**Background**

Phone repair shops recover data and reuse boards by grinding a processor, storage or radio chip off the board without harming the layers below. By hand this takes long practice. We make repair equipment and sell through dealers, who also service it. We need a benchtop three-axis milling machine that grinds chips off phone boards. We machine aluminium plate and fold sheet metal. There is no foundry, the special tooling budget is €5,000, and one fitter builds each machine.

**Goals**

- 300 machines a year, at a factory cost below €2,200.
- Working travel 200 x 200 mm, and 100 mm vertically.
- Eight phone boards at once, in at least five outlines, about 100 mm long and 0.6 to 1 mm thick, changed without tools.
- Spindle 800 W at 24,000 rpm, for cutters with a 3.175 mm shank.
- Traverse 67 mm/s horizontally and 33 mm/s vertically, with 5 kg on the table.
- Return to a point within 0.01 mm.
- Sense the force on the work, and back off at 50 N.
- Show the cutter enlarged on a screen that swings aside.

**Constraints**

- Bench space 750 mm wide with the screen anywhere in its swing, 700 mm deep and 850 mm high.
- At most 65 kg, for two people to lift.
- 220 V single phase by a standard appliance lead; compressed air by a 10 mm hose; a four-pin round outlet for a dust unit.
- Eight hours a day in a room at 10 to 28 °C. Conductive dust must stay out of drives and electrics.
- The emergency stop halts the axes at once and the spindle within 2 s. The head must not sink when power fails.
- Controls withstand a push of 100 N, the screen 20 N.
- A dealer must be able to take out the power and control electronics with hand tools, without disturbing the alignment of the axes.

**Design reasoning**

**A small cutter, but a stiff path**

A 1 mm cutter breaks long before the spindle stalls, so spindle power does not set the axis load. The 50 N back-off limit does. With about 10 kg moving on Y (table, fixture and 5 kg of payload), 2 m/s² takes 20 N. With 50 N at the cutter and some 20 N of drag, an axis needs about 90 N. Z also lifts about 5 kg, or 49 N. The harder demand is 0.01 mm, which puts stiffness and fine steps ahead of force.

**Which part moves**

A table that moves both ways under a fixed column needs an opening in the deck that is 200 mm larger in both directions, and dust falls through it. A moving gantry spans more than 300 mm and needs a screw on each side, so one more screw and motor. I choose a fixed bridge: the table moves along Y, and the head crosses on X and carries Z. The deck then has one slot, 42 mm wide, for a 38 mm riser.

The frame is a bed and a beam between two 18 mm side plates, 314 mm apart. The plates are low in front, so that hands reach the boards. The beam is 27 mm thick. Its screw channel is 19 mm deep, so 20 mm plate would leave almost nothing behind it. For 50 N at mid-span, the two bands beside the channel give I = 60.5 × 26³/12 = 88,600 mm⁴, and 50 × 314³/(48 × 69,000 × 88,600) = 0.005 mm. Twist comes on top and has to be measured.

**Steps fine enough for 0.01 mm**

A belt on a 40 mm pulley circumference moves 0.2 mm for each full step of a 1.8° motor. A ball screw with 5 mm lead moves 0.025 mm, and eight microsteps bring that to 0.003 mm. X and Y therefore share one drive: a 16 x 5 screw, coupling, fixed block with two 7001 bearings, floating 6000 bearing and nut housing. Z has a 12 x 4 screw, which suits the narrow head.

All three axes use the same NEMA 23 stepper. At traverse it gives about 0.45 N m, so X and Y have 2π × 0.9 × 0.45/0.005 = 509 N against 90 N needed, and Z has 636 N against about 130 N. Servos would add cost for force that nobody needs. With the power off, the slide turns the Z screw with 5 × 9.81 × 0.004/2π = 0.03 N m. The motor's detent is about 0.08 N m, so no brake is fitted.

Each axis runs on two size 15 rails with four blocks. Tall blocks 61 mm long carry the table, and low ones 40 mm long keep the head close to the beam. On Y the blocks span 129 mm and the full stroke is 204 mm: 333 mm on a 340 mm rail.

**Feeling the board**

Open-loop steppers give no usable force signal, and a sensor at the spindle would hang in the head's cables. I put a single-point load cell between the Y saddle and the table. A crash can bring 2π × 0.9 × 1.2/0.004 = 1,700 N from Z, so the cell is rated at 200 kg, or 1,960 N. Four set screws, 0.25 mm clear of the saddle, catch an off-centre blow.

The price is stiffness. I estimate 0.1 µm/N in the table's middle and 0.5 µm/N under the outer chips. Four cells would be stiffer, but cost more and need matching.

**Eight boards and their clamps**

The fixture is a 15 mm plate with eight nests, 0.4 mm deep, so that even a 0.6 mm board stands proud. A bridge in each nest supports the board under its chip, and deeper relief on both sides clears the parts below. Two dowels in the rear half let the fixture go on one way only.

Twenty-two sprung clamps swing on shoulder screws and are turned by a fin. That is 6,600 a year, enough for the one mould that the tooling budget allows. They are acetal, which slides on the posts.

The lower Z switch trips with the cutter level with the fixture's top. The buffer lies 0.5 mm further down.

**Spindle, heat and dust**

An air-cooled spindle would blow dust about, so this one is water-cooled, 65 mm across, in a slit clamp 70 mm tall. Pump, tank and radiator stand behind the beam over a drip pan that drains outside the base. I estimate 20 K over the room at full power, so 48 °C in a 28 °C room. A flow switch with a 50 °C contact guards it.

A cover strip lies under the deck's slot. The base fan blows inward, so air leaves through the slot and the floor vents. It would bring in the room's own dust, so it draws through a filter mat, whose cover comes off from outside with two screws.

**Plates, folded sheet and what they ask**

At 300 a year castings do not pay, and there is no foundry. Structural parts are 6061-T6, nearly all milled from stock plate or block. Rail seats, channel and bearing pockets are cut in one set-up, so the machine tool sets their alignment. The blocks drop into pockets, and dowels locate the bed, beam and head plates, which spares the fitter much squaring.

Covers are 1.5 mm steel, laser-cut, and mostly bent and powder coated. Only the head's front is rolled, with a welded roof.

**Electrics that come out in one piece**

Supply, inverter, safety relay, three drivers and control board sit on a bare galvanised drawer that carries earth, with leads from it to filter, inverter and supply. It slides out to the rear with the rear box. Eight plugs serve all the machine's leads but the spindle's cable and one earth lead; the signal plugs each have their own key position.

Leads rise through a duct on one side plate into the bridge and cross to the head in two 25 mm conduits. Spindle cable and coolant tubes share one; the Z motor's cable and the signals use the other. A cable chain would need another shelf on the bridge.

The stop relay cuts the drivers at once, lets the inverter brake the spindle, and then removes its torque.

**Building and opening it**

1. Build the Y axis on the bed and the X axis on the beam.
2. Screw bed, beam, front plate and console to one side plate, and close the frame with the other.
3. Slide in the wired drawer, plug in the leads, and fit the deck.
4. Fit the cooling set, table and fixture, then the Z unit and spindle.
5. Draw cables and tubes through the conduits, and fit the last covers and the monitor.

The head shell and the bridge's back carry no leads. The back comes off with two screws, and the deck with five and the nut of its earth lead, once fixture and table are off.

**Check against the brief**

- Travel: met, 200 x 200 x 100 mm between switches.
- Boards: met, eight nests 100 mm long in six outlines, clamped without tools.
- Spindle: met by rating, 0.32 N m × 2π × 400/s = 804 W at 24,000 rpm, with a 3.175 mm collet.
- Traverse with 5 kg: met by calculation, with the force margins above.
- Return within 0.01 mm: to be tested. The nuts are ordered with preload, as the play of a plain nut can use up the 0.01 mm by itself; for the drag that this costs, X and Y have 509 − 90 = 419 N to spare. 50 N on an outer chip may move it by 25 µm, and 20 N by 10 µm. The controller must therefore slow the feed there to keep the cell under 10 N, or 10 × 0.5 = 5 µm; so far it is only meant to back off at 50 N. With the single-point cell this limits vertical force only; sideways force needs the three-axis cell.
- Back-off at 50 N: to be tested for vertical force; missed for a sideways push, which a single-point cell hardly feels. A three-axis cell must take its place; its price, stiffness and fit under the table have to be worked out, as well as its error under the outer chips and its strength in a sideways crash of 2π × 0.9 × 1.2/0.005 = 1,360 N.
- View: met, by a camera under the head and a monitor on a jointed arm.
- Width: met, at most about 670 mm with the arm out.
- Depth: to be checked. It is 565 mm, or about 640 mm with the screen swung to the rear, and the console's move for the hood brings that to about 690 mm of the 700.
- Height: met by estimate, about 750 mm over the conduits. The hood must stay under 850 mm when open, too.
- Mass: to be checked. The model has 58 kg, which leaves 7 kg for the hood, longer side plates and the three-axis cell.
- Mains, air and dust unit connections: met, by a C14 inlet for 10 A, of which the machine draws about 6 A, a push-in fitting for 10 mm hose and a four-pin GX16 socket.
- Cooling over an eight-hour day: to be tested.
- Dust: to be tested in the base, and in the head, whose shell is open below; missed in the bridge. The base fan draws through a filter mat, without which the room's own dust would enter; the air that still passes has to be measured. The radiator's fan still draws unfiltered air past the X motor, into the space where the terminal block stands. The bridge's inlet vents need filter mats too, and the coolant's temperature has to be measured with them.
- Stopping times, and the head holding without power: to be tested.
- Pushes on controls and screen: to be tested.
- Service: met. With fixture, table and deck off, the drawer comes out once its eight plugs, the spindle's cable, the bed's earth lead and the rear box's four screws are undone. Dowels bring the table back to its place.
- Cost: not costed. Parts and labour have to be priced against €2,200, and the mould against €5,000, before release. Shared X and Y drives, one motor type, open-loop control, stock plate and a single mould serve it; the three-axis cell and the locked hood add to it.

Three hazards remain. No guard encloses the work. The head's foot comes to 2.5 mm from each side plate at the buffers. The table runs out over the console's top edge, 4 mm above it and only about 1.4 mm above the touch panel's bezel. Force sensing does not protect a hand at the side plates, so hands stay out while the machine moves. A clear hood must see to that: it encloses the cutter and the whole run of table and head, and stays locked until spindle and axes stand still. The table runs 38 mm out over the console, which therefore has to move some 50 mm forward to stay outside the hood; the monitor's swing past the hood has to be checked.

The model that follows doesn't have the three-axis cell, the hood, the console's move or the bridge's filter mats yet, and needs them all before its release.

design.py (build123d, millimetres) builds the pieces and their assembly, and ends with product, the parts list, where each made piece names the folder of its shop programs. Its other words: bodies: what moves as one, the first standing still; joins: how the copies of a body hold; joints: a tree, each at 0 in the pose drawn; stops: copies that meet at the end of a range; couples: gears, screws, belts and cables; cables: drawn only; order: each copy with the way it comes from, and how far; show: about six seconds of the product at work; carries: the load of its use; yearly: how many are made in a year; spec: the ratings, loads, sizes and flows of such a product; drives: what moves each axis; tools: tool points with their payload; unit: two parts of one bought reducer or screw. Part 1 of 5:

FILE: design.py
"""Benchtop chip-grinding machine: a three-axis mill with a fixed bridge, which grinds chips off phone boards.

x runs along the bridge (monitor at -x, cable duct at +x), the console lies at +y and the rear panel at -y.
"""

import math
from contextlib import contextmanager
from typing import NamedTuple

from build123d import *


# ---------------------------------------------------------------- screws and their patterns
X, Y, Z = Vector(1, 0, 0), Vector(0, 1, 0), Vector(0, 0, 1)
BOTH = (-1, 1)
CUT, FLIP = Mode.SUBTRACT, Rot(180, 0, 0)
CAP, BUTTON, PAN, FLUSH, STUD = "Cap screw", "Button screw", "Pan screw", "Countersunk screw", "Clinch stud"
STANDARD = {CAP: "ISO4762", BUTTON: "ISO7380", PAN: "ISO7045", FLUSH: "ISO10642"}
PITCH = {3: 0.5, 4: 0.7, 5: 0.8, 6: 1.0, 8: 1.25}
CLEARANCE = {3: 3.4, 4: 4.5, 5: 5.5, 6: 6.6}
COUNTERBORE = {3: 6.5, 4: 8, 5: 10, 6: 11}
CLINCH_HOLE = 4.2  # for self-clinching nuts and standoffs M3
LEAD_IN = 0.5


def on(normal, points):
    """Places at the points, each with its z along the normal."""
    return [Plane(origin=point, z_dir=normal).location for point in points]


def grid(xs, ys, zs):
    return [(x, y, z) for x in xs for y in ys for z in zs]


def pair(half, middle=0):
    return (middle - half, middle + half)


def within(frame, places):
    return [frame * place for place in places]


def lifted(places, by):
    return [place * Pos(0, 0, by) for place in places]


def flipped(places):
    return [place * FLIP for place in places]


def toward(place, axis=Z):
    return ((place * Pos(axis)).position - place.position).normalized()


class Screws(NamedTuple):
    """Like screws or studs. Their places lie on the face that holds them, z toward the head or nut."""

    kind: str
    m: int
    length: int
    grip: float
    places: list

    def at(self, *frames):
        return self._replace(places=[frame * place for frame in frames for place in self.places])


# ---------------------------------------------------------------- frame
SHEET = 1.5  # covers, bent with an inner radius of one thickness
FLOOR_Z, FLOOR_T = 15, 2
SOLE_Z = FLOOR_Z + FLOOR_T
SIDE_IN, SIDE_T = 157, 18
SIDE_OUT, SIDE_MID = SIDE_IN + SIDE_T, SIDE_IN + SIDE_T / 2
SIDE_REAR, SIDE_LOW, SIDE_TOP = -183, 168, 436.5
UPRIGHT_FRONT, KINK_Y, SIDE_SLOPE, KINK_R = -123.5, 28, 42, 15
CONSOLE_Y, CONSOLE_TILT, CONSOLE_LENGTH, CONSOLE_T = 163, 43, 153, 15
CONSOLE = Pos(0, CONSOLE_Y, SIDE_LOW) * Rot(-CONSOLE_TILT, 0, 0)  # y runs down the slope
_, FRONT_Y, FRONT_TOP = (CONSOLE * Pos(0, CONSOLE_LENGTH, 0)).position
BED_Y, BED_LENGTH, BED_MID, BED_T, BED_SCREW_PITCH = -11, 340, 88, 22, 71
BED_REAR, BED_FRONT = pair(BED_LENGTH / 2, BED_Y)
BED_BOTTOM, BED_TOP = pair(BED_T / 2, BED_MID)
BEAM_BOTTOM = 294
SHOULDER = 1  # each rail is pushed against a shoulder of this height
DOWEL_D, DOWEL_L, SMALL_DOWEL_D, SMALL_DOWEL_L = 6, 16, 4, 10  # ISO 2338
DOWEL_FIT = 0.02  # dowel-pin reamers are so much under and over size
REGISTER, REGISTER_PLAY, REGISTER_EAR = 2, 0.05, 6  # pockets and ridges that locate a block
SEAT_PLAY = 0.15  # along a bearing block in its pocket, and across the load cell in its seats
BED_TAIL_HALF, BED_TAIL_Y = 75, -123  # the bed's rear corners are cut away for the inverter and the plugs
FEET = on(-Z, grid(pair(SIDE_MID), (-155, 252), [SOLE_Z]))
FOOT_D, FOOT_STUD = 30, 14
CABLE_PORT, CABLE_PORT_D = (SIDE_OUT, -159, 140), 30  # from the base into the duct

# ---------------------------------------------------------------- ball screw drive of X and Y
# In its own frame z runs along the screw from the motor's face, and y points to the saddle.
MOTOR_SIZE, MOTOR_LENGTH, MOTOR_HOLES, MOTOR_PILOT, MOTOR_FLANGE = 57, 76, 47.14, 38.1, 5  # NEMA 23
MOTOR_SHAFT, MOTOR_SHAFT_L = 8, 21
TRAVEL, OVERRUN = 200, 2  # from limit switch to limit switch, and on from each to its buffer
STROKE = TRAVEL + 2 * OVERRUN
SCREW_D, SCREW_LEAD, JOURNAL_D, END_D = 16, 5, 12, 10  # ball screw 1605
CENTRE_HEIGHT, CHANNEL_HALF = 21, 41
COUPLING_AT, COUPLING_D, COUPLING_L = 10, 25, 30  # each shaft ends in its own hub, short of the spider
BEARING_D, BEARING_W, FLOAT_D = 28, 8, 26  # two 7001 back to back, and a 6000 at the far end
BLOCK_HALF, BLOCK_TOP, BLOCK_SCREW_X = 25, 18, 19
FIXED_AT, FIXED_L, FLOAT_AT, FLOAT_L = 47.5, 18.5, 320, 10
E_CLIP, Z_E_CLIP = (7, 14, 0.9), (4, 9, 0.7)  # DIN 6799: groove, outside, thickness
CAP_T, CAP_NIP = 3, 0.2  # the outer rings stand proud of their block, so that the cap clamps them
LOCKNUT_L, BUFFER_D, BUFFER_H, BUFFER_SUNK = 7, 8, 5, 2
NUT_D, NUT_FLANGE_D, NUT_FLATS, NUT_FLANGE_T, NUT_CIRCLE, HOUSING_L = 28, 48, 40, 10, 38, 32  # nut SFU1605
HOUSING_HALF, HOUSING_WING, HOUSING_WING_T = NUT_FLANGE_D / 2, 31.5, 8
BUFFER_AT = FIXED_AT + FIXED_L - BUFFER_SUNK
NUT_HOME = BUFFER_AT + BUFFER_H
FLAG_T, FLAG_X, FLAG_W, FLAG_REACH = 1, 33, 20, 16
RAIL_W, RAIL_PITCH, GUIDE_W, GUIDE_HOLES = 15, 60, 34, 26  # size 15 profile guides
TALL_RAIL_H, TALL_GUIDE_H, TALL_GUIDE_L, TALL_GUIDE_TAP = 15, 28, 61, 5  # HGR15 with HGH15CA, on Y
LOW_RAIL_H, LOW_GUIDE_H, LOW_GUIDE_L, LOW_GUIDE_TAP = 12.5, 24, 40, 6  # EGR15U with EGH15SA, on X and Z
RAIL_SINK = 5.3

# ---------------------------------------------------------------- Y axis and table
Y_MOTOR_PLATE_T, Y_MOTOR_PLATE_HALF, Y_MOTOR_PLATE_H = 12, 72, 59
Y_RAIL_X, Y_GUIDE_HALF, Y_SEAT = 58, 34, BED_TOP - SHOULDER
Y_SADDLE_Z, Y_SADDLE_T, Y_SADDLE_W, Y_SADDLE_L = Y_SEAT + TALL_GUIDE_H, 12, 154, 130
Y_DRIVE = Plane((0, BED_REAR - Y_MOTOR_PLATE_T, Y_SADDLE_Z - CENTRE_HEIGHT), -X, Y).location
Y_NOW = 106  # from the rear buffer
Y_NUT = Y_DRIVE * Pos(0, 0, NUT_HOME + Y_NOW)
Y_SADDLE = Pos(0, BED_Y - STROKE / 2 + Y_NOW, Y_SADDLE_Z)
# The load cell's front end lies in a seat of the saddle, and its rear end in one of the cradle, which carries riser and table
# The table gives 0.1 um/N in its middle and 0.5 under the outer chips, and four stops under the cradle's corners take a crash.
CELL_L, CELL_W, CELL_H, CELL_HOLES, CELL_ACROSS, CELL_END, CELL_WEB = 130, 40, 22, 106, 25, 24, 5.5
CELL_SEAT, CELL_ROOM = 5, 1  # under its front end, and all round the rest
CELL = Y_SADDLE * Pos(0, -1, CELL_SEAT)
CRADLE_W, CRADLE_L, CRADLE_H, CRADLE_AIR, TUNNEL_FLOOR = 76, 106, 25, 2, 18.5
CRADLE = CELL * Pos(0, (CRADLE_L - CELL_L) / 2, Y_SADDLE_T + CRADLE_AIR - CELL_SEAT)
CRADLE_SEAT = CELL_SEAT + CELL_H - Y_SADDLE_T - CRADLE_AIR
CRADLE_SCREW_X, OVERLOAD_Y, OVERLOAD_L, OVERLOAD_GAP = 30.5, 44, 20, 0.25
RISER_W, RISER_H, RISER_FOOT, RISER_FOOT_T = 38, 10, 70, 3
RISER = CRADLE * Pos(0, 0, CRADLE_H - RISER_FOOT_T)
Y_COVER_W, Y_COVER_ROOM, Y_COVER_BAR = 50, 1, (232, 18)  # the strip under the deck's slot; it runs through a tunnel between cradle and riser
Y_COVER_Z = CRADLE.position.Z + TUNNEL_FLOOR + Y_COVER_ROOM
TABLE_W, TABLE_L, TABLE_T = 205, 245, 8
TABLE = RISER * Pos(0, 0, RISER_H)
FIXTURE_W, FIXTURE_L, FIXTURE_T = 190, 230, 15
FIXTURE = TABLE * Pos(0, 0, TABLE_T)
FIXTURE_CORNER, FIXTURE_DOWEL_H = (87, 107), 3
FINGER_RECESS, FINGER_Y = (10, 40, 7), 20  # under each side of the fixture
# Each column of swing clamps: its x, and the y of each post. Two nests for boards lie between each two columns.
CLAMP_COLUMNS = {-80: (-94, -48, 0, 48, 92), -42: (-100, -36, 30, 96), -6: (-102, -60, -16, 40, 94), 40: (-100, -56, 28, 92), 78: (-92, -30, 36, 90)}
CLAMP_POSTS = on(Z, [(x, y, FIXTURE_T) for x, ys in CLAMP_COLUMNS.items() for y in ys])
CLAMP_HUB, CLAMP_REACH, CLAMP_TOE, CLAMP_T, CLAMP_H, CLAMP_DRAFT = 12, 11, 7, 5, 16, 1
CLAMP_RELIEF, CLAMP_HEEL, CLAMP_PAD, CLAMP_PAD_AT, CLAMP_RAMP, CLAMP_FIN, CLAMP_FIN_AT = 2, 10, 3.5, 8.5, 0.6, (6, 2.5), 10.5
CLAMP_SPRING_D, CLAMP_SPRING_WIRE, CLAMP_SPRING_COILS, CLAMP_SPRING_L, CLAMP_SPRING_FREE = 6.2, 0.7, 5, 9, 13.5  # 13 N, 4 to 8 N at the pad; it lifts by 3
POST_D, POST_PLAY, POST_L, POST_M, POST_THREAD_L = 4, 0.2, CLAMP_T + CLAMP_SPRING_L, 3, 7  # a shoulder screw
NEST_L, NEST_Y, NEST_LAND, NEST_LEDGE, NEST_END, NEST_R = 100, 55, 7, 3, 8, 3.5
NEST_DEPTH, RELIEF_DEPTHS = 0.4, (3, 4.5)  # a board of 0.6 to 1 stands proud of its nest
NEST_FOOT, NEST_NOTCH_R, NEST_BRIDGE, PICK_OUT, NEST_HOLE = (10, 14), 5, 16, (12, 10), (2, 4)
# Each nest has the outline of one make of board: the side of its foot and notch, and how far from the fixture's middle
# its foot, its notch and the bridge under its chip lie. Rear row, then front row
NESTS = [[(1, 12, 72, 42), (1, 38, 80, 56), (1, 78, 30, 56), (-1, 12, 76, 46)],
         [(1, 12, 76, 46), (1, 12, 72, 42), (1, 78, 58, 36), (-1, 12, 72, 42)]]

# ---------------------------------------------------------------- X axis
X_AXIS_Y, X_AXIS_Z, X_RAIL_HALF, X_RAIL_L, X_GUIDE_HALF = -154, 367, 49, 312, 30
X_DRIVE = Plane((SIDE_OUT, X_AXIS_Y, X_AXIS_Z), Z, -X).location
X_NOW = 94  # from the buffer at the motor's end
X_NUT = X_DRIVE * Pos(0, 0, NUT_HOME + X_NOW)
X_SADDLE_Y = X_AXIS_Y + CENTRE_HEIGHT
X_SEAT = X_SADDLE_Y - LOW_GUIDE_H
X_SADDLE_W, X_SADDLE_H, X_SADDLE_T, X_LAND_H, X_RIDGE_W = 100, 134, 8, 17, 4
WAY_COVER_L, WAY_COVER_H = 342, 94
HEAD = Pos(STROKE / 2 - X_NOW, 0, 0)  # the frame of all that crosses the bridge

# ---------------------------------------------------------------- Z axis
HEAD_HALF = 58
Z_BASE_HALF, Z_BASE_REAR, Z_SEAT, Z_BASE_BOTTOM, Z_BASE_TOP = HEAD_HALF - SHEET, -120, -110, 287, 481
Z_HEEL_HALF, Z_HEEL_TOP, Z_FOOT_HALF = 50, 330, 52.5  # the base narrows where it passes between the side plates
Z_AXIS_Y, Z_RAIL_X, Z_PLATE_HALF, Z_TOP_T, Z_FOOT_T = -94, 36, 55, 10, 10
Z_PLATE_REAR, Z_PLATE_FRONT = pair(MOTOR_SIZE / 2, Z_AXIS_Y)
Z_DRIVE = Plane((0, Z_AXIS_Y, Z_BASE_TOP + Z_TOP_T), -X, -Z).location
Z_TRAVEL, Z_NOW = 100, 31.5  # Z_NOW from the lower buffer
Z_UNDERRUN, Z_OVERRUN = 0.5, 1.5  # from each limit switch to its buffer
Z_STROKE = Z_UNDERRUN + Z_TRAVEL + Z_OVERRUN
Z_SCREW_D, Z_SCREW_LEAD, Z_JOURNAL_D, Z_END_D = 12, 4, 8, 6  # ball screw 1204
Z_COUPLING_AT, Z_COUPLING_D, Z_COUPLING_L, Z_LOCKNUT_L = 12, 20, 25, 6.5
Z_BEARING_D, Z_BEARING_W, Z_FLOAT_D, Z_FLOAT_W, Z_FLOAT_AT = 22, 7, 19, 6, 205  # two 708 back to back, and a 626
Z_FIXED_AT, Z_FIXED_L, Z_BLOCK_HALF, Z_BLOCK_TOP = 44, 16, 18, 15
Z_NUT_D, Z_NUT_FLANGE_D, Z_NUT_FLATS, Z_NUT_FLANGE_T, Z_NUT_CIRCLE, Z_BOSS_L = 22, 42, 30, 8, 32, 27  # nut SFU1204
SLIDE = Pos(0, 0, Z_BASE_BOTTOM + BUFFER_H + Z_NOW)  # z = 0 is the slide's lower end
SLIDE_L, SLIDE_REAR, SLIDE_FRONT, SLIDE_NOTCH, Z_BOSS_HALF = 82, Z_SEAT + LOW_GUIDE_H, -63, 4.5, 17
Z_NUT = Plane((0, Z_AXIS_Y, SLIDE_NOTCH + Z_BOSS_L), -X, -Z).location
Z_STRIP_HALF, Z_BUFFER_AT = 26, (40, -76)
SPINDLE_Y, SPINDLE_D, SPINDLE_L, SPINDLE_NOSE_D, SPINDLE_NOSE_L = -25, 65, 158, 40, 11
SPINDLE = Pos(0, SPINDLE_Y, -40.5)  # the lower face of the spindle's body, on the slide
COLLET_MOUTH, CUTTER_TIP, CUTTER_L, SHANK_D = -33, -57, 38, 3.175  # ER11 collet; the cutter is set 20 out, so that the nut clears the clamps' posts
CLAMP_FROM, CLAMP_TO, CLAMP_EAR_T, CLAMP_HALF, CLAMP_LUG, CLAMP_NECK, CLAMP_NOSE, CLAMP_SLIT = 8, 78, 12, 39, 12.5, 14.5, 29, 2
AIR_BLOCK, AIR_BLOCK_SIZE = Pos(CLAMP_HALF, -28, 62.5), (16, 30, 24)
AIR_PORT, AIR_AIM = Pos(AIR_BLOCK_SIZE[0] / 2, -7, 0), -12  # turned so that the nozzle points at the cutter
CAMERA_TILT, CAMERA_SIZE, BRACKET_T, BRACKET_BEND_Y = 40, (34, 16, 26), 2, -100  # it looks at the board under the cutter
BRACKET = Pos(0, BRACKET_BEND_Y, Z_BASE_BOTTOM - Z_FOOT_T - BRACKET_T)
CAMERA = BRACKET * Rot(-CAMERA_TILT, 0, 0) * Pos(0, 11, 0)  # the middle of the camera's top

# ---------------------------------------------------------------- covers
BOX_HALF, BOX_REAR, BOX_TOP, TAB_TOP, SKIRT_SCREW_Z = 155, -280, 133, 122, 127
DECK_TOP, DECK_FRONT, SKIRT_BOTTOM, SKIRT_FRONT = 167.5, 160.5, 122.5, 148
SLOT_W, SLOT_REAR, SLOT_FRONT = 42, -190, 135
PILLAR_X, PILLAR_Y, PILLAR_D, PILLAR_L, PILLAR_TAP = 100, 142, 10, Y_COVER_Z - BED_TOP, 10
PILLARS = on(Z, grid(pair(PILLAR_X), [PILLAR_Y], [BED_TOP]))
DECK_BUFFERS = on(-Z, grid(pair(PILLAR_X + 10), [PILLAR_Y], [Y_COVER_Z + SHEET]))  # the front of the deck lies on these
COVER_POST_L = 25
COVER_POSTS = on(Z, grid(pair(12), [BED_REAR - Y_MOTOR_PLATE_T / 2], [Y_COVER_Z - COVER_POST_L]))
FAN, FAN_SIZE, FAN_T, FAN_HOLES = (-118, BOX_REAR, 50), 60, 15, 50
FAN_FACE = Plane(FAN, X, -Y).location  # the fan's guard and filter lie here, outside the rear box
GUARD_SIZE, GUARD_T, GUARD_WINDOW, MAT_SIZE, MAT_ARM, MAT_T = 60, 1.6, 54, 60, 41.8, 4
MAT_COVER_BEND, MAT_COVER_SCREW, MAT_COVER_END = 32, 39, 43  # from the fan's middle
SOCKET, SOCKET_D = (-62, BOX_REAR, 48), 16  # GX16, for the dust unit
INLET, INLET_CUTOUT, INLET_HOLES = (115, BOX_REAR, 51), (27.5, 20), 40  # IEC 60320 C14
BRIDGE_FROM, BRIDGE_TO, BRIDGE_REAR, BRIDGE_FRONT, BRIDGE_BOTTOM = -SIDE_OUT - SHEET, 261.5, -285, -122, 317
BRIDGE_TOP, FLANGE_W, LIP_W = SIDE_TOP + SHEET, 14, 10
VENT_X, VENT_ROWS, VENT_PITCH, VENT_H, VENT_SLOT, VENT_WEB, VENT_DOT = 100, 13, 7.8, 4.5, 29, 6, 5
FILLER, FILLER_D = (-82, -201), 29
DUCT_OUT, DUCT_FRONT, DUCT_BOTTOM, DUCT_POST_L = 204.5, -135, 28, 28
HEAD_REAR, HEAD_TOP, HEAD_BOTTOM, HEAD_STEP, HEAD_ROUND_Y = -146.5, 578, 306, 442, -22
ROOF_SLOPE, CHIN_SLOPE, BACK_POST_L, ROOF_REAR = 45, 25, 25, -99
HEAD_PORT, HEAD_PORT_D = (0, HEAD_REAR, 558), 16
CONDUIT_D, GLAND_D, GLAND_THREAD, GLAND_THREAD_L, GLAND_H, GLAND_BORE = 25, 30, 25, 8, 33, 20  # M25 x 1.5
HEAD_GLANDS = grid(pair(28), [-121], [HEAD_TOP])
BRIDGE_GLANDS = grid((184, 233), [-241], [BRIDGE_TOP])

# ---------------------------------------------------------------- console
PANEL_SIZE, PANEL_CUTOUT, PANEL_BEZEL, PANEL_DEPTH = (204, 150), (192, 138), 5, 25  # 7 inch touch panel
PANEL_GLASS, GLASS_ROOM = (164, 112), 1
PANEL = Pos(0, CONSOLE_LENGTH / 2, 0)
CONTROL_X, CONTROL_T, CONTROL_PLATE, CONTROL_WINDOW, CONTROL_PLAY = 127, 3, (42, 143), (34, 122), 0.3
STOP_PLATE, SWITCH_PLATE = (PANEL * Pos(x, 0, 0) for x in pair(CONTROL_X))
PUSH_D, STOP_D, ROCKER_CUTOUT, BUTTON_Y = 19, 22, (22, 30), 46.5
STOP_KEY = (3.2, 13)  # IEC 60947-5-1: the width of the notch, and its reach from the middle
START, STOP, PAUSE, ROCKER, LIGHT = (Pos(0, y, 0) for y in (-BUTTON_Y, 15.5, -BUTTON_Y, 0, BUTTON_Y))  # the first two on the stop plate
CLIP_SIZE, CLIP_T, CLIP_OFFSET = (22, 12), 2, 5

# ---------------------------------------------------------------- monitor and its arm
ARM_SOCKET = Pos(-SIDE_OUT, -149, 300)
SOCKET_H, SOCKET_REACH, SOCKET_W, SOCKET_FOOT, PIVOT_D, PIVOT_COLLAR, PIVOT_TAP = 16, 12, 18, (4, 42), 10, 2, 7.5
GROOVE_D, GROOVE_W = 7, 4.4  # the lock screw's tip stays in this groove when it is slack
LINK_W, LINK_T, INNER_LINK_L, OUTER_LINK_L, WASHER_T = 16, 6, 64, 84, 1
PIVOT = ARM_SOCKET * Pos(-SOCKET_REACH, 0, SOCKET_H)
INNER_LINK = PIVOT * Pos(0, 0, PIVOT_COLLAR) * Rot(0, 0, 90)
OUTER_LINK = INNER_LINK * Pos(INNER_LINK_L, 0, LINK_T + WASHER_T) * Rot(0, 0, 90)
MONITOR_TURN, MONITOR_SIZE, MONITOR_BACK, MONITOR_FOOT = -36, (170, 22, 106), 8, 1
ELBOW_STOP_AT = 11.5  # a dowel in the inner link stops the elbow before the monitor can reach the head's path
ELBOW_STOP = round(math.degrees(math.acos((LINK_W + SMALL_DOWEL_D) / 2 / ELBOW_STOP_AT)), 1)
ARM_RANGE, ELBOW_RANGE = (-5, 126.5), (-ELBOW_STOP, 25.5)  # in degrees; at the other ends the arm or the monitor meets the bridge
MONITOR = OUTER_LINK * Pos(OUTER_LINK_L, 0, LINK_T) * Rot(0, 0, 180 + MONITOR_TURN)

# ---------------------------------------------------------------- electrics on their drawer, cooling in the bridge
DRAWER_HALF, DRAWER_REAR, DRAWER_FRONT, DRAWER_Z, DRAWER_TAB, DRAWER_TAB_H = 152, -256, 215, SOLE_Z + 7.5, (-48, 88), 22
DRAWER_STUDS = on(Y, grid((-36, 76), [BOX_REAR + SHEET], [DRAWER_Z + 13]))  # welded to the rear box
SUPPLY, SUPPLY_SIZE = Pos(92, 103, DRAWER_Z) * Rot(0, 0, 180), (115, 215, 30)
INVERTER, INVERTER_SIZE, INVERTER_FOOT = Pos(-114.5, -185, DRAWER_Z), (72, 120, 130), 142  # its heat sink lies in line with the fan
FILTER, FILTER_SIZE = Pos(46, -250, DRAWER_Z), (50, 40, 28)
RELAY, RELAY_SIZE = Pos(92, -72, DRAWER_Z), (111, 76, 45)
DRIVERS, DRIVER_SIZE = [Pos(-37, y, DRAWER_Z) for y in (-190, -66, 58)], (75, 118, 34)  # Y, X, Z
BOARD_SIZE, BOARD_R, BOARD_T, BOARD_POST, BOARD_INSET = (140, 90), 2, 1.6, 8, 5
BOARD = Pos(-78, 167, DRAWER_Z - SHEET + BOARD_POST)
BOARD_HOLES = grid((0, *pair(BOARD_SIZE[0] / 2 - BOARD_INSET)), pair(BOARD_SIZE[1] / 2 - BOARD_INSET), [0])
BOARD_PLUGS = {"Y driver": (-54, -37), "X driver": (-40, -37), "Z driver": (-26, -37), "rear panel": (-12, -37), "bridge": (23, -37), "Y limits": (48, -37),
               "supply": (62, -20), "relay": (62, -4), "inverter": (62, 10), "buttons": (-34, 37), "panel": (-18, 37), "cell": (30, 37)}
PLUG_PANEL_SIZE, PLUG_POST_L, PLUG_H = (64, 118), 45, 36
PLUG_PANEL = Pos(109, -183, DRAWER_Z + PLUG_POST_L)
PLUG_KINDS = {"mains": "Mains", "Y motor": "Motor", "bridge": "Signal", "table": "Signal", "stop": "Signal", "console": "Signal", "X motor": "Motor", "Z motor": "Motor"}
SOCKETS = dict(zip(PLUG_KINDS, on(Z, grid(pair(17), (-42, -14, 14, 42), [SHEET]))))  # on the plug panel
FLOOR_VENTS = grid(range(-120, 121, 20), [246], [FLOOR_Z])
TRAY_Z = BRIDGE_BOTTOM + SHEET
PAN_XS, PAN_YS, PAN_TAIL, PAN_H, PAN_WALL, PAN_BOSS_D = (-159, 224), (-282, -187), (170, -215), 10, 3, 12  # the drip pan keeps clear of the duct's mouth
PAN_TOP, DRAIN, DRAIN_D = TRAY_Z + PAN_H, Pos(213, -241, TRAY_Z), 8  # it drips onto the bench beside the duct
TANK, TANK_SIZE = Pos(FILLER[0], -228.5, PAN_TOP), (110, 80, 88)
COOLER = Pos(VENT_X, -258, PAN_TOP)  # the heel of the radiator's bracket; the fan lies against the vents
COOLER_Z, COOLER_FAN_SIZE, COOLER_FAN_T, COOLER_FAN_SUNK, COOLER_HOLES, RADIATOR_SIZE = 50, 92, 25, 6, 82.5, (132, 45, 94)
TRAY_VENTS = on(Z, grid([232], range(-204, -143, 10), [BRIDGE_BOTTOM])) + on(-Y, grid([232], range(334, 425, 10), [BRIDGE_FRONT]))
JUNCTION_SIZE = (30, 16, 14)
BEAM_JUNCTION, HEAD_JUNCTION = Plane((5, SIDE_REAR, 412), X, -Y).location, Plane((0, Z_BASE_REAR, 466), X, -Y).location
WELD_STUD_L, EARTH_TAG_T, LOCK_WASHER_T = 8, 1, 0.5
EARTH = Pos(140, -249, DRAWER_Z) * Rot(0, 0, 180)  # for the inlet's earth alone
BONDING, BONDING_TAGS = Pos(50, -190, DRAWER_Z), (-90, -135, 120, 20)  # to filter, inverter, supply and bed
BED_EARTH, BED_TAGS = Pos(126, -80, BED_TOP), (-60, -100, 90)  # from the drawer, and to tray and deck
FRONT_EARTH, FRONT_TAGS = Pos(126, 112, BED_TOP), (108, 72)  # to console and floor
FLOOR_EARTH, DECK_EARTH = Pos(105, 228, SOLE_Z), Plane((126, -80, DECK_TOP - SHEET), Y, -Z).location
TRAY_EARTH, TRAY_TAGS = Pos(243, -270, TRAY_Z), (120, 80)  # to the head, and from the bed
CONSOLE_EARTH = Plane((103, CONSOLE_LENGTH / 2, -CONSOLE_T), -Y, -Z).location
HEAD_EARTH, HEAD_TAGS = Plane((-38, Z_BASE_REAR, 460), Z, -Y).location, (-8, 32)  # from the tray, and to the slide
SLIDE_EARTH = Pos(-34.5, -56, CLAMP_TO) * Rot(0, 0, 90)
LIMIT_LEADS, BED_TIE, SADDLE_TIE = Pos(104, -95, BED_TOP), Pos(87, 20, BED_TOP), Y_SADDLE * Pos(Y_RAIL_X, 52, Y_SADDLE_T) * Rot(0, 0, 90)
BEAM_TIE = Plane((-20, -172, BEAM_BOTTOM), X, -Z).location
TIE_BASE, TIE_WINDOW, BUNDLE_WINDOW, BUNDLE_TIES = 3, (4, 4), (23, 16), on(Z, grid(pair(43), [Z_AXIS_Y], [Z_BASE_TOP + Z_TOP_T]))
DUCT_MOUTH_Y, EDGE_STRIP_L = SIDE_REAR - 2 * SHEET - 1, 25
GROMMET, GROMMET_HOLE = Pos(-165.5, -196, BRIDGE_BOTTOM), 9


def sides(x, points):
    """Places on both flanks, at (y, z), pointing outward."""
    return [place for s in BOTH for place in on(s * X, [(s * x, y, z) for y, z in points])]


def diagonal(circle, z):
    return grid(pair(circle / math.sqrt(8)), pair(circle / math.sqrt(8)), [z])


def rail_holes(length):
    count = int((length - 2 * RAIL_W) // RAIL_PITCH) + 1
    return [(k - (count - 1) / 2) * RAIL_PITCH for k in range(count)]


def rail_screws(length, height):
    return Screws(CAP, 4, 16, height - RAIL_SINK, on(Z, grid([0], rail_holes(length), [0])))


# Rails and their blocks: y along the rail, z = 0 on its seat.
Y_RAILS = [Pos(x, BED_Y, Y_SEAT) for x in pair(Y_RAIL_X)]
X_RAILS = [Plane((0, X_SEAT, z), Z, Y).location for z in pair(X_RAIL_HALF, X_AXIS_Z)]
Z_RAIL_L = Z_BASE_TOP - Z_BASE_BOTTOM
Z_RAILS = [Plane((x, Z_SEAT, Z_BASE_BOTTOM + Z_RAIL_L / 2), -X, Y).location for x in pair(Z_RAIL_X)]
Y_GUIDES = [Pos(x, y, -TALL_GUIDE_H) for y in pair(Y_GUIDE_HALF) for x in pair(Y_RAIL_X)]
X_GUIDES = [Pos(x, 0, 0) * rail for x in pair(X_GUIDE_HALF) for rail in X_RAILS]
Z_GUIDES = [Plane((x, Z_SEAT, z), -X, Y).location for z in pair(LOW_GUIDE_L / 2, SLIDE_NOTCH + LOW_GUIDE_L) for x in pair(Z_RAIL_X)]
TALL_GUIDE_HOLES = on(Z, grid(pair(GUIDE_HOLES / 2), pair(GUIDE_HOLES / 2), [TALL_GUIDE_H]))
LOW_GUIDE_HOLES = on(Z, grid(pair(GUIDE_HOLES / 2), [0], [LOW_GUIDE_H]))

# Screws and dowels of the frame.
BED_SCREWS = Screws(CAP, 5, 25, 12, sides(SIDE_IN, [(BED_Y + (k - 1.5) * BED_SCREW_PITCH, BED_MID) for k in range(4)]))
BEAM_SCREWS = Screws(CAP, 5, 25, 12, sides(SIDE_IN, [(y, z) for y, half in ((-175.5, 58.5), (-164, 48)) for z in pair(half, X_AXIS_Z)]))
BED_DOWELS = sides(SIDE_IN, [(y, BED_MID) for y in (-82, 129)])
BEAM_DOWELS = sides(SIDE_IN, [(-176, z) for z in pair(48, X_AXIS_Z)])
CONSOLE_SCREWS = Screws(CAP, 4, 20, 12, sides(SIDE_IN, [(s, -CONSOLE_T / 2) for s in (36, 106)]))
FRONT_SCREWS = Screws(CAP, 4, 20, 12, sides(SIDE_IN, [(FRONT_Y - CONSOLE_T / 2, 37)]))
FLOOR_SCREWS = Screws(BUTTON, 4, 10, FLOOR_T, on(-Z, grid(pair(SIDE_MID), (-40, 140), [SOLE_Z]) + grid(pair(80), [FRONT_Y - CONSOLE_T / 2], [SOLE_Z])))
TAB_SCREWS = Screws(PAN, 3, 8, SHEET, on(-Y, grid(pair(SIDE_MID), [SIDE_REAR], (33, 101))))
SKIRT_SCREWS = Screws(PAN, 3, 5, SHEET, on(-Y, grid((-127, 0, 127), [BOX_REAR], [SKIRT_SCREW_Z])) + sides(BOX_HALF, [(-221, SKIRT_SCREW_Z)]))
PILLAR_SCREWS = Screws(CAP, 4, 25, BED_T - 5, flipped(PILLARS))
COVER_BAR_SCREWS = Screws(BUTTON, 4, 10, SHEET, lifted(PILLARS, PILLAR_L))
COVER_SCREWS = Screws(PAN, 3, 6, SHEET, lifted(COVER_POSTS, COVER_POST_L))
FAN_SCREWS = Screws(PAN, 4, 25, FAN_T + SHEET + GUARD_T, on(-Y, grid(pair(FAN_HOLES / 2, FAN[0]), [BOX_REAR + SHEET + FAN_T], pair(FAN_HOLES / 2, FAN[2]))))
MAT_SCREWS = Screws(PAN, 3, 5, SHEET, on(Z, grid([MAT_COVER_SCREW], pair(20), [0])))
INLET_SCREWS = Screws(FLUSH, 3, 8, 3, on(-Y, grid(pair(INLET_HOLES / 2, INLET[0]), [BOX_REAR], [INLET[2]])))
TRAY_SCREWS = Screws(PAN, 3, 8, SHEET, on(-Y, grid((-88, 0, 88), [SIDE_REAR], [BEAM_BOTTOM + 6])))
TOP_SCREWS = Screws(PAN, 4, 10, SHEET, on(Z, grid(pair(SIDE_MID), (-158, -135), [SIDE_TOP]) + [(0, -168, SIDE_TOP)]))
END_SCREWS = Screws(PAN, 3, 6, SHEET, on(-Y, grid((BRIDGE_FROM + 7, BRIDGE_TO - 7), [BRIDGE_REAR + SHEET], [365])))
WAY_SCREWS = Screws(BUTTON, 3, 8, SHEET, on(Y, grid(pair(SIDE_MID), [UPRIGHT_FRONT], pair(38, X_AXIS_Z))))
DUCT_POSTS = on(X, grid([SIDE_OUT], [(SIDE_REAR + DUCT_FRONT) / 2], (75, 262)))
DUCT_SCREWS = Screws(PAN, 3, 6, SHEET, lifted(DUCT_POSTS, DUCT_POST_L))
ARM_SCREWS = Screws(CAP, 4, 12, SOCKET_FOOT[0], on(-X, grid([0], pair(15), [SOCKET_H / 2])))
PIVOT_SCREW, ELBOW_SCREW = Screws(BUTTON, 5, 12, LINK_T, [Location()]), Screws(FLUSH, 5, 12, LINK_T + WASHER_T, [Pos(0, 0, -WASHER_T)])
LOCK_SCREW = Screws(CAP, 4, 8, 8 - (SOCKET_W - GROOVE_D) / 2, on(-Y, [(-SOCKET_REACH, -SOCKET_W / 2, SOCKET_H / 2)]))
CLIP_SCREWS = Screws(CAP, 4, 8, CLIP_T, on(-Z, grid(pair(PANEL_CUTOUT[0] / 2 - CLIP_OFFSET), pair(45), [-CONSOLE_T])))
CONTROL_SCREWS = Screws(BUTTON, 3, 8, CONTROL_T, on(Z, grid(pair(13), pair(CONTROL_PLATE[1] / 2 - 5.5), [-CONTROL_T])))

# Screws and dowels of the drives and the table
MOTOR_SCREWS = Screws(CAP, 4, 12, MOTOR_FLANGE, on(-Z, grid(pair(MOTOR_HOLES / 2), pair(MOTOR_HOLES / 2), [0])))
Y_PLATE_SCREWS = Screws(CAP, 5, 25, Y_MOTOR_PLATE_T, on(-Z, grid(pair(50), [BED_MID - Y_DRIVE.position.Z], [Y_MOTOR_PLATE_T])))
Y_PLATE_DOWELS = on(-Z, grid(pair(66), [BED_MID - Y_DRIVE.position.Z], [Y_MOTOR_PLATE_T]))
BLOCK_SCREWS = on(-Y, grid(pair(BLOCK_SCREW_X), [-CENTRE_HEIGHT - REGISTER], (FIXED_AT + FIXED_L / 2, FLOAT_AT + FLOAT_L / 2)))
Y_BLOCK_SCREWS = Screws(CAP, 5, 16, Y_SADDLE_Z - 2 * CENTRE_HEIGHT - REGISTER - BED_BOTTOM, BLOCK_SCREWS)
X_BLOCK_SCREWS = Screws(CAP, 5, 16, X_AXIS_Y - CENTRE_HEIGHT - REGISTER - SIDE_REAR, BLOCK_SCREWS)
CAP_SCREWS = Screws(CAP, 4, 10, CAP_T + CAP_NIP, on(-Z, grid(pair(BLOCK_SCREW_X), [0], [FIXED_AT + CAP_NIP])))
NUT_SCREWS = Screws(BUTTON, 5, 20, NUT_FLANGE_T, on(Z, diagonal(NUT_CIRCLE, HOUSING_L)))
HOUSING_SCREWS = Screws(CAP, 4, 10, 3.5, on(Y, grid(pair(HOUSING_WING - 5), [CENTRE_HEIGHT], pair(9, HOUSING_L / 2))))
FLAG_SCREWS = Screws(PAN, 3, 6, FLAG_T, on(X, grid([HOUSING_HALF], [6], pair(5, HOUSING_L / 2))))
SWITCHES = [Plane((FLAG_X, -CENTRE_HEIGHT, NUT_HOME + (HOUSING_L + STROKE + s * (TRAVEL + FLAG_W)) / 2), -s * X, Y).location for s in BOTH]
SWITCH_SCREWS = Screws(PAN, 3, 8, 4, on(Z, grid(pair(3.5), [9], [0])))
SWITCH_LEADS = [switch * Pos(0, 20, 0) for switch in SWITCHES]
Y_RAIL_SCREWS = rail_screws(BED_LENGTH, TALL_RAIL_H).at(*Y_RAILS)
X_RAIL_SCREWS = rail_screws(X_RAIL_L, LOW_RAIL_H).at(*X_RAILS)
Z_RAIL_SCREWS = rail_screws(Z_RAIL_L, LOW_RAIL_H).at(*Z_RAILS)
Y_GUIDE_SCREWS = Screws(CAP, 4, 12, 7.5, TALL_GUIDE_HOLES).at(*Y_GUIDES)
X_GUIDE_SCREWS = Screws(CAP, 4, 8, 3.5, LOW_GUIDE_HOLES).at(*X_GUIDES)
Z_GUIDE_SCREWS = Screws(CAP, 4, 16, 11, LOW_GUIDE_HOLES).at(*Z_GUIDES)
CELL_SCREWS = Screws(FLUSH, 6, 16, CELL_SEAT, on(-Z, grid(pair(CELL_ACROSS / 2), [CELL_HOLES / 2], [0])))
CRADLE_SCREWS = Screws(FLUSH, 6, 16, TUNNEL_FLOOR - CRADLE_SEAT, on(Z, grid(pair(CELL_ACROSS / 2), [-CELL_HOLES / 2], [CELL_H])))
OVERLOAD_STOPS = on(Z, grid(pair(CRADLE_SCREW_X), pair(OVERLOAD_Y), [OVERLOAD_GAP + OVERLOAD_L - CRADLE_AIR]))
RISER_SCREWS = Screws(FLUSH, 3, 8, RISER_FOOT_T, on(Z, grid(pair(CRADLE_SCREW_X), range(-33, 34, 22), [0])))
TABLE_SCREWS = Screws(CAP, 4, 10, 3.5, on(Z, grid(pair(12), (-42, 0, 42), [0])))
TABLE_DOWELS = on(Z, grid([0], pair(46), [0]))
FIXTURE_SCREWS = Screws(CAP, 4, 16, 10, on(Z, grid(pair(FIXTURE_CORNER[0]), pair(FIXTURE_CORNER[1]), [0])))
FIXTURE_DOWELS = on(Z, grid(pair(88), [-70], [0]))  # both in the rear half, so that the fixture goes on one way only

# Screws of the head.
Z_BASE_MID = (Z_BASE_REAR + Z_SEAT) / 2
LAND_Z = pair((X_SADDLE_H - X_LAND_H) / 2, X_AXIS_Z)
Z_BASE_SCREWS = Screws(CAP, 5, 16, 4.5, on(Y, grid(pair(22), [Z_BASE_REAR], LAND_Z)))
Z_BASE_DOWELS = on(Y, grid([0], [Z_BASE_REAR], LAND_Z))
Z_TOP_SCREWS = Screws(CAP, 4, 12, 4.5, on(Z, grid(pair(46), [Z_BASE_MID], [Z_BASE_TOP])))
Z_FOOT_SCREWS = Screws(CAP, 4, 12, 4.5, on(-Z, grid(pair(44), [Z_BASE_MID], [Z_BASE_BOTTOM])))
Z_TOP_DOWELS, Z_FOOT_DOWELS = (on(way, grid(pair(35), [Z_BASE_MID], [z])) for way, z in ((Z, Z_BASE_TOP), (-Z, Z_BASE_BOTTOM)))
Z_BLOCK_SCREWS = Screws(CAP, 4, 12, 3.5, on(-Y, grid(pair(12), [Z_SEAT - REGISTER - Z_AXIS_Y], [Z_FIXED_AT + Z_FIXED_L / 2])))
Z_CAP_SCREWS = Screws(CAP, 3, 8, CAP_T + CAP_NIP, on(-Z, grid(pair(14.5), [0], [Z_FIXED_AT + CAP_NIP])))
Z_NUT_SCREWS = Screws(CAP, 4, 16, Z_NUT_FLANGE_T, on(Z, diagonal(Z_NUT_CIRCLE, Z_BOSS_L)))
Z_PLATE_Z = (Z_BASE_BOTTOM - Z_FOOT_T / 2, Z_BASE_TOP + Z_TOP_T / 2)
Z_STRIP_SCREWS = Screws(BUTTON, 3, 8, SHEET, on(Y, grid(pair(19), [Z_PLATE_FRONT], Z_PLATE_Z)))
Z_SWITCHES = [Plane((-CLAMP_HALF - FLAG_T / 2, Z_PLATE_FRONT, z), X, Y).location for z in Z_PLATE_Z]
Z_SWITCH_SCREWS = Screws(PAN, 3, 8, 3, on(Z, grid(pair(9.5), [0], [0])))
CLAMP_MID, MOUNT_X = (CLAMP_FROM + CLAMP_TO) / 2, 47
MOUNT_SCREWS = Screws(CAP, 5, 25, CLAMP_EAR_T, on(Y, grid(pair(MOUNT_X), [SLIDE_FRONT], pair(29.5, CLAMP_MID))))
MOUNT_DOWELS = on(Y, grid(pair(MOUNT_X), [SLIDE_FRONT], [CLAMP_MID]))  # they hold the spindle upright
PINCH_SCREWS = Screws(CAP, 6, 25, CLAMP_LUG + CLAMP_SLIT / 2, on(X, grid([-CLAMP_SLIT / 2], [CLAMP_NOSE - 7], pair(22, CLAMP_MID))))
Z_FLAG_SCREWS = Screws(PAN, 3, 6, FLAG_T, on(-X, grid([-CLAMP_HALF], [-45], pair(18, CLAMP_MID))))
AIR_SCREWS = Screws(CAP, 3, 16, 12, on(X, grid([0], [9], pair(7))))
BRACKET_SCREWS = Screws(PAN, 3, 8, BRACKET_T, on(-Z, grid(pair(27), [-15], [BRACKET_T])))
CAMERA_SCREWS = Screws(PAN, 3, 6, BRACKET_T, on(Z, grid(pair(10), [0], [0])))
BACK_POSTS = on(-Y, grid(pair(43), [Z_BASE_REAR], [HEAD_STEP + 6]))
BACK_SCREWS = Screws(PAN, 3, 6, SHEET, lifted(BACK_POSTS, BACK_POST_L))
SHELL_REAR_SCREWS = Screws(PAN, 3, 6, SHEET, sides(Z_BASE_HALF, [(HEAD_REAR + 7, z) for z in (466, 559)]))
SHELL_SCREWS = Screws(BUTTON, 3, 8, SHEET, sides(Z_BASE_HALF, [(Z_BASE_MID, z) for z in (338, 446)]))

# Screws and studs of the electrics and the cooling
SUPPLY_SCREWS = Screws(PAN, 4, 6, SHEET, on(-Z, grid(pair(25), pair(75), [0])))
INVERTER_STUDS = Screws(STUD, 3, 10, 3, on(Z, grid(pair(26), pair(INVERTER_FOOT / 2 - 5), [0])))
FILTER_STUDS = Screws(STUD, 3, 10, 2, on(Z, grid(pair(FILTER_SIZE[0] / 2 + 6), [0], [0])))
RELAY_STUDS = Screws(STUD, 3, 10, 2, on(Z, grid([0], pair(RELAY_SIZE[1] / 2 + 6), [0])))
DRIVER_STUDS = Screws(STUD, 3, 10, 2, on(Z, grid([0], pair(56), [0])))
EARTH_STUDS = Screws(STUD, 4, 12, 0, [EARTH, BONDING])
BOARD_SCREWS = Screws(PAN, 3, 6, BOARD_T, on(Z, BOARD_HOLES))
PLUG_PANEL_SCREWS = Screws(PAN, 3, 6, SHEET, on(Z, grid(*(pair(size / 2 - 4.5) for size in PLUG_PANEL_SIZE), [0])))
PLUG_POSTS = PLUG_PANEL_SCREWS.at(PLUG_PANEL * Pos(0, 0, -PLUG_POST_L))
JUNCTION_SCREWS = Screws(PAN, 3, 6, 2, on(Z, grid(pair(JUNCTION_SIZE[0] / 2 + 6), [0], [0])))
TANK_SCREWS = Screws(PAN, 3, 16, PAN_H + 2, on(Z, grid(pair(TANK_SIZE[0] / 2 + 6), (-28, 11), [-PAN_H])))
COOLER_SCREWS = Screws(PAN, 3, 16, PAN_H + SHEET, on(Z, grid(pair(RADIATOR_SIZE[0] / 2 + 7), [11], [-PAN_H])))
RADIATOR_SCREWS = Screws(PAN, 3, 25, COOLER_FAN_T + SHEET - COOLER_FAN_SUNK, on(-Y, grid(pair(COOLER_HOLES / 2), [SHEET], pair(COOLER_HOLES / 2, COOLER_Z))))
UNIT_STUDS = (INVERTER_STUDS.at(INVERTER), FILTER_STUDS.at(FILTER), RELAY_STUDS.at(RELAY), DRIVER_STUDS.at(*DRIVERS), EARTH_STUDS)
PAN_SCREWS = (TANK_SCREWS.at(TANK), COOLER_SCREWS.at(COOLER))


def earth_screw(place, turns=(0,)):
    """The screw over a toothed washer and one ring terminal for each turn."""
    return Screws(PAN, 4, 8 if len(turns) < 3 else 10, LOCK_WASHER_T + len(turns) * EARTH_TAG_T, [place])


# ================================================================ features, used inside a BuildPart
def slab(xs, ys, zs, mode=Mode.ADD):
    """A block between two values on each axis."""
    with Locations((min(xs), min(ys), min(zs))):
        Box(*(max(v) - min(v) for v in (xs, ys, zs)), align=Align.MIN, mode=mode)


def rod(places, d, start, end, mode=Mode.ADD):
    """A cylinder along each place's z."""
    with Locations(*lifted(places, (start + end) / 2)):
        Cylinder(d / 2, abs(end - start), mode=mode)


def taper(places, d_start, d_end, start, end, mode=CUT):
    with Locations(*lifted(places, (start + end) / 2)):
        Cone(d_start / 2, d_end / 2, end - start, mode=mode)


def seat(places, d, depth):
    """A bore that something fits, with its lead-in."""
    rod(places, d, -depth, 0, CUT)
    taper(places, d, d + 2 * LEAD_IN, -LEAD_IN, 0)


def dowel_holes(places, d=DOWEL_D, length=DOWEL_L):
    """Blind holes, reamed for a press fit, that end in the drill's point."""
    depth = length / 2 + 2
    seat(places, d - DOWEL_FIT, depth)
    taper(places, 0, d - DOWEL_FIT, -depth - 0.3 * d, -depth)


def hole_and_slot(dowels, d, depth):
    """Takes a pair of dowels: a reamed hole, and a slot that points at it, so that their pitch may stray."""
    first, second = flipped(dowels)
    seat([first], d + DOWEL_FIT, depth)
    extrude(slots([Plane(second.position, second.position - first.position, toward(second))], d + 2, d + DOWEL_FIT), -depth, mode=CUT)


def register(drive, half, below, start, length):
    """The pocket that a bearing block's foot fits, with ears in its corners for the cutter."""
    middle, wide, long = drive * Plane((0, -below, start + length / 2), X, Y).location, 2 * half + REGISTER_PLAY, length + SEAT_PLAY
    with Locations(middle):
        Box(wide, long, REGISTER, align=(Align.CENTER, Align.CENTER, Align.MAX), mode=CUT)
    extrude(slots([middle * Pos(x, 0, 0) for x in pair((wide - REGISTER_EAR) / 2)], long + REGISTER_EAR, REGISTER_EAR, 90), -REGISTER, mode=CUT)


def tap_holes(places, m, depth):
    rod(places, m, -depth, 0, CUT)
    rod(places, m - PITCH[m], -depth - 2 * PITCH[m], 0, CUT)


def tap(screws, through=0):
    """Tapped holes: through a wall of that thickness, or blind, 1.5 pitches past the tip."""
    if through:
        rod(screws.places, screws.m, -through, 0, CUT)
    else:
        tap_holes(screws.places, screws.m, math.ceil(2 * (screws.length - screws.grip + 1.5 * PITCH[screws.m])) / 2)


def clinch_holes(screws, t=SHEET):
    """Holes in a sheet for clinch studs, or for the clinch nuts that screws go into."""
    rod(screws.places, screws.m if screws.kind == STUD else CLINCH_HOLE, -t, 0, CUT)


def clear(screws, sunk=0):
    """Clearance holes through the grip, counterbored by sunk or countersunk as the head needs."""
    rod(screws.places, CLEARANCE[screws.m], 0, screws.grip, CUT)
    if sunk:
        rod(screws.places, COUNTERBORE[screws.m], screws.grip, screws.grip + sunk, CUT)
    if screws.kind == FLUSH:
        taper(screws.places, screws.m, 2.24 * screws.m, screws.grip - 0.62 * screws.m, screws.grip)


def rounded(places, width, height, radius):
    """A sketch of rounded rectangles, one at each place."""
    with BuildSketch(*places) as sketch:
        RectangleRounded(width, height, radius)
    return sketch.sketch


def slots(places, length, width, rotation=0):
    with BuildSketch(*places) as sketch:
        SlotOverall(length, width, rotation=rotation)
    return sketch.sketch


def outline(plane, points, radii=None):
    """A sketch of a polygon; radii rounds the corners with those numbers."""
    with BuildSketch(plane) as sketch:
        Polygon(*points, align=None)
        for k, radius in (radii or {}).items():
            fillet(sketch.vertices().sort_by_distance(points[k])[0], radius)
    return sketch.sketch


def folded(plane, points, t=SHEET):
    """A sketch of a strip bent to an inner radius of t. Its metal lies to the left of the points."""
    points = [Vector(p) for p in points]
    lefts = [Z.cross((b - a).normalized()) for a, b in zip(points, points[1:])]
    corners = list(zip(lefts[:1] + lefts, lefts + lefts[-1:]))
    others = [p + (a + b) * (t / (1 + a.dot(b))) for p, (a, b) in zip(points, corners)]
    radii = {}
    for k, (a, b) in enumerate(corners[1:-1], 1):
        radii[k], radii[-1 - k] = (2 * t, t) if a.cross(b).Z > 0 else (t, 2 * t)
    return outline(plane, [(p.X, p.Y) for p in points + others[::-1]], radii)


def turned(*points):
    """A sketch of half a section, as (diameter, z), to revolve about z."""
    return outline(Plane.XZ, [(d / 2, z) for d, z in points])


def hexagon(across_flats, z):
    with BuildSketch(Plane.XY.offset(z)) as sketch:
        RegularPolygon(across_flats / 2, 6, major_radius=False)
    return sketch.sketch


def across_y(y):
    """A plane at y whose axes are x and z; it extrudes toward -y."""
    return Plane.XZ.offset(-y)


AXIS = [Location()]

# ================================================================ frame
def side_plate(side):
    """What both side plates share: the outline, and the holes for bed, beam, console, floor and covers."""
    kink_z = SIDE_LOW + (KINK_Y - UPRIGHT_FRONT) * math.tan(math.radians(SIDE_SLOPE))
    corners = [(SIDE_REAR, SOLE_Z), (FRONT_Y, SOLE_Z), (FRONT_Y, FRONT_TOP), (CONSOLE_Y, SIDE_LOW), (KINK_Y, SIDE_LOW),
               (UPRIGHT_FRONT, kink_z), (UPRIGHT_FRONT, SIDE_TOP), (SIDE_REAR, SIDE_TOP)]
    with BuildPart() as plate:
        extrude(outline(Plane.YZ.offset(side * SIDE_MID), corners, {4: KINK_R, 5: KINK_R}), SIDE_T / 2, both=True)
        for screws in (BED_SCREWS, BEAM_SCREWS, CONSOLE_SCREWS.at(CONSOLE), FRONT_SCREWS):
            clear(screws, sunk=SIDE_T - screws.grip)
        for dowels in (BED_DOWELS, BEAM_DOWELS):
            hole_and_slot([place for place in dowels if place.position.X * side > 0], DOWEL_D, DOWEL_L / 2 + 2)
        for screws in (FLOOR_SCREWS, TAB_SCREWS, TOP_SCREWS, WAY_SCREWS):
            tap(screws)
        tap_holes(FEET, 6, FOOT_STUD)
    return plate.part


def make_duct_side_plate():
    with BuildPart() as plate:
        add(side_plate(1))
        seat([X_DRIVE * FLIP], MOTOR_PILOT, SIDE_T)  # NEMA 23 pilot
        tap(MOTOR_SCREWS.at(X_DRIVE))
        rod(on(X, [CABLE_PORT]), CABLE_PORT_D, -SIDE_T, 0, CUT)
        tap_holes(DUCT_POSTS, 3, 7)
    return plate.part


def make_monitor_side_plate():
    with BuildPart() as plate:
        add(side_plate(-1))
        tap(ARM_SCREWS.at(ARM_SOCKET))
    return plate.part


def drive_holes(drive, block_screws):
    """In the floor of a drive's channel: pockets and holes for both bearing blocks, both limit switches and their leads."""
    floor = block_screws.grip + REGISTER
    register(drive, BLOCK_HALF, CENTRE_HEIGHT, FIXED_AT + CAP_NIP, FIXED_L - CAP_NIP)
    register(drive, BLOCK_HALF, CENTRE_HEIGHT, FLOAT_AT, FLOAT_L)
    clear(block_screws.at(drive))
    tap(SWITCH_SCREWS.at(*within(drive, SWITCHES)), through=floor)
    rod(within(drive, SWITCH_LEADS), 7, -floor, 0, CUT)


def make_bed():
    half = [(BED_TAIL_HALF, BED_REAR), (BED_TAIL_HALF, BED_TAIL_Y), (SIDE_IN, BED_TAIL_Y), (SIDE_IN, BED_FRONT)]
    with BuildPart() as bed:
        extrude(outline(Plane.XY.offset(BED_BOTTOM), half + [(-x, y) for x, y in reversed(half)], {1: 9.5, 6: 9.5}), BED_T)
        slab(pair(Y_RAIL_X + RAIL_W / 2), (BED_REAR, BED_FRONT), (Y_SEAT, BED_TOP), CUT)
        slab(pair(CHANNEL_HALF), (BED_REAR, BED_FRONT), (Y_DRIVE.position.Z - CENTRE_HEIGHT, BED_TOP), CUT)
        for screws in (BED_SCREWS, Y_RAIL_SCREWS, Y_PLATE_SCREWS.at(Y_DRIVE), earth_screw(BED_EARTH, BED_TAGS), earth_screw(FRONT_EARTH, FRONT_TAGS)):
            tap(screws)
        dowel_holes(BED_DOWELS + within(Y_DRIVE, Y_PLATE_DOWELS))
        drive_holes(Y_DRIVE, Y_BLOCK_SCREWS)
        clear(PILLAR_SCREWS, sunk=BED_T - PILLAR_SCREWS.grip)
        rod([LIMIT_LEADS], 10, -BED_T, 0, CUT)
    return bed.part


def make_beam():
    with BuildPart() as beam:
        slab(pair(SIDE_IN), (SIDE_REAR, X_SEAT + SHOULDER), (BEAM_BOTTOM, SIDE_TOP))
        slab(pair(SIDE_IN), (X_SEAT, X_SADDLE_Y), pair(X_RAIL_HALF + RAIL_W / 2, X_AXIS_Z), CUT)
        slab(pair(SIDE_IN), (X_AXIS_Y - CENTRE_HEIGHT, X_SADDLE_Y), pair(CHANNEL_HALF, X_AXIS_Z), CUT)
        for screws in (BEAM_SCREWS, X_RAIL_SCREWS, TRAY_SCREWS, TOP_SCREWS, JUNCTION_SCREWS.at(BEAM_JUNCTION)):
            tap(screws)
        dowel_holes(BEAM_DOWELS)
        drive_holes(X_DRIVE, X_BLOCK_SCREWS)
    return beam.part


def make_console():
    plates = [STOP_PLATE, SWITCH_PLATE]
    with BuildPart() as console:
        slab(pair(SIDE_IN), (0, CONSOLE_LENGTH), (-CONSOLE_T, 0))
        extrude(rounded([PANEL], *PANEL_CUTOUT, 5.5), -CONSOLE_T, mode=CUT)
        extrude(rounded(plates, *(size + 2 * CONTROL_PLAY for size in CONTROL_PLATE), 5.5), -CONTROL_T, mode=CUT)
        extrude(rounded(plates, *CONTROL_WINDOW, 5.5), -CONSOLE_T, mode=CUT)
        for screws in (CONSOLE_SCREWS, CONTROL_SCREWS.at(*plates), earth_screw(CONSOLE_EARTH)):
            tap(screws)
    return console.part


def control_plate(buttons):
    """A flat plate, on which the buttons' nuts are tightened before it goes into the console."""
    extrude(rounded(AXIS, *CONTROL_PLATE, 5.5), -CONTROL_T)
    rod(buttons, PUSH_D + 0.3, -CONTROL_T, 0, CUT)
    clear(CONTROL_SCREWS)


def make_stop_plate():
    with BuildPart() as plate:
        control_plate([START])
        rod([STOP], STOP_D + 0.3, -CONTROL_T, 0, CUT)
        with Locations(STOP):
            slab(pair(STOP_KEY[0] / 2), (0, STOP_KEY[1]), (-CONTROL_T, 0), CUT)
    return plate.part


def make_switch_plate():
    with BuildPart() as plate:
        control_plate([PAUSE, LIGHT])
        extrude(rounded([ROCKER], *ROCKER_CUTOUT, 2), -CONTROL_T, mode=CUT)
    return plate.part


def front_plate_section():
    """As (y, z): a strip whose bevel carries the console's lower edge."""
    back, drop = FRONT_Y - CONSOLE_T, CONSOLE_T / math.tan(math.radians(CONSOLE_TILT))
    return [(back, SOLE_Z), (FRONT_Y, SOLE_Z), (FRONT_Y, FRONT_TOP), (back, FRONT_TOP - drop)]


def make_front_plate():
    with BuildPart() as plate:
        extrude(outline(Plane.YZ, front_plate_section()), SIDE_IN, both=True)
        tap(FRONT_SCREWS)
        tap(FLOOR_SCREWS)
    return plate.part


def make_panel_clip():
    with BuildPart() as clip:
        extrude(rounded([Pos(CLIP_OFFSET, 0, 0)], *CLIP_SIZE, 2), CLIP_T)
        rod(AXIS, CLEARANCE[CLIP_SCREWS.m], 0, CLIP_T, CUT)
    return clip.part


def make_deck_pillar():
    with BuildPart() as pillar:
        rod(AXIS, PILLAR_D, 0, PILLAR_L)
        chamfer(pillar.edges().filter_by(GeomType.CIRCLE), LEAD_IN)
        tap_holes([FLIP, Pos(0, 0, PILLAR_L)], PILLAR_SCREWS.m, PILLAR_TAP)
    return pillar.part


# ================================================================ X and Y drives
def bearing_block(half, below, above, start, length):
    """The blank of a bearing block, in its drive's frame; its foot goes down into its register."""
    extrude(rounded([Pos(0, (above - below - REGISTER) / 2, start)], 2 * half, above + below + REGISTER, LEAD_IN), length)


def make_fixed_block():
    with BuildPart() as block:
        bearing_block(BLOCK_HALF, CENTRE_HEIGHT, BLOCK_TOP, FIXED_AT + CAP_NIP, FIXED_L - CAP_NIP)
        seat(on(-Z, [(0, 0, FIXED_AT + CAP_NIP)]), BEARING_D, 2 * BEARING_W - CAP_NIP)  # two 7001
        rod(AXIS, BEARING_D - 4, FIXED_AT, FIXED_AT + FIXED_L, CUT)
        rod([Pos(BLOCK_SCREW_X, 0, BUFFER_AT)], BUFFER_D + 0.5, 0, BUFFER_SUNK, CUT)
        tap(CAP_SCREWS)
        tap(Y_BLOCK_SCREWS)
    return block.part


def make_floating_block():
    with BuildPart() as block:
        bearing_block(BLOCK_HALF, CENTRE_HEIGHT, BLOCK_TOP, FLOAT_AT, FLOAT_L)
        seat(on(-Z, [(0, 0, FLOAT_AT)]), FLOAT_D, FLOAT_L)  # a 6000, free to slide as the screw warms
        tap(Y_BLOCK_SCREWS)
    return block.part
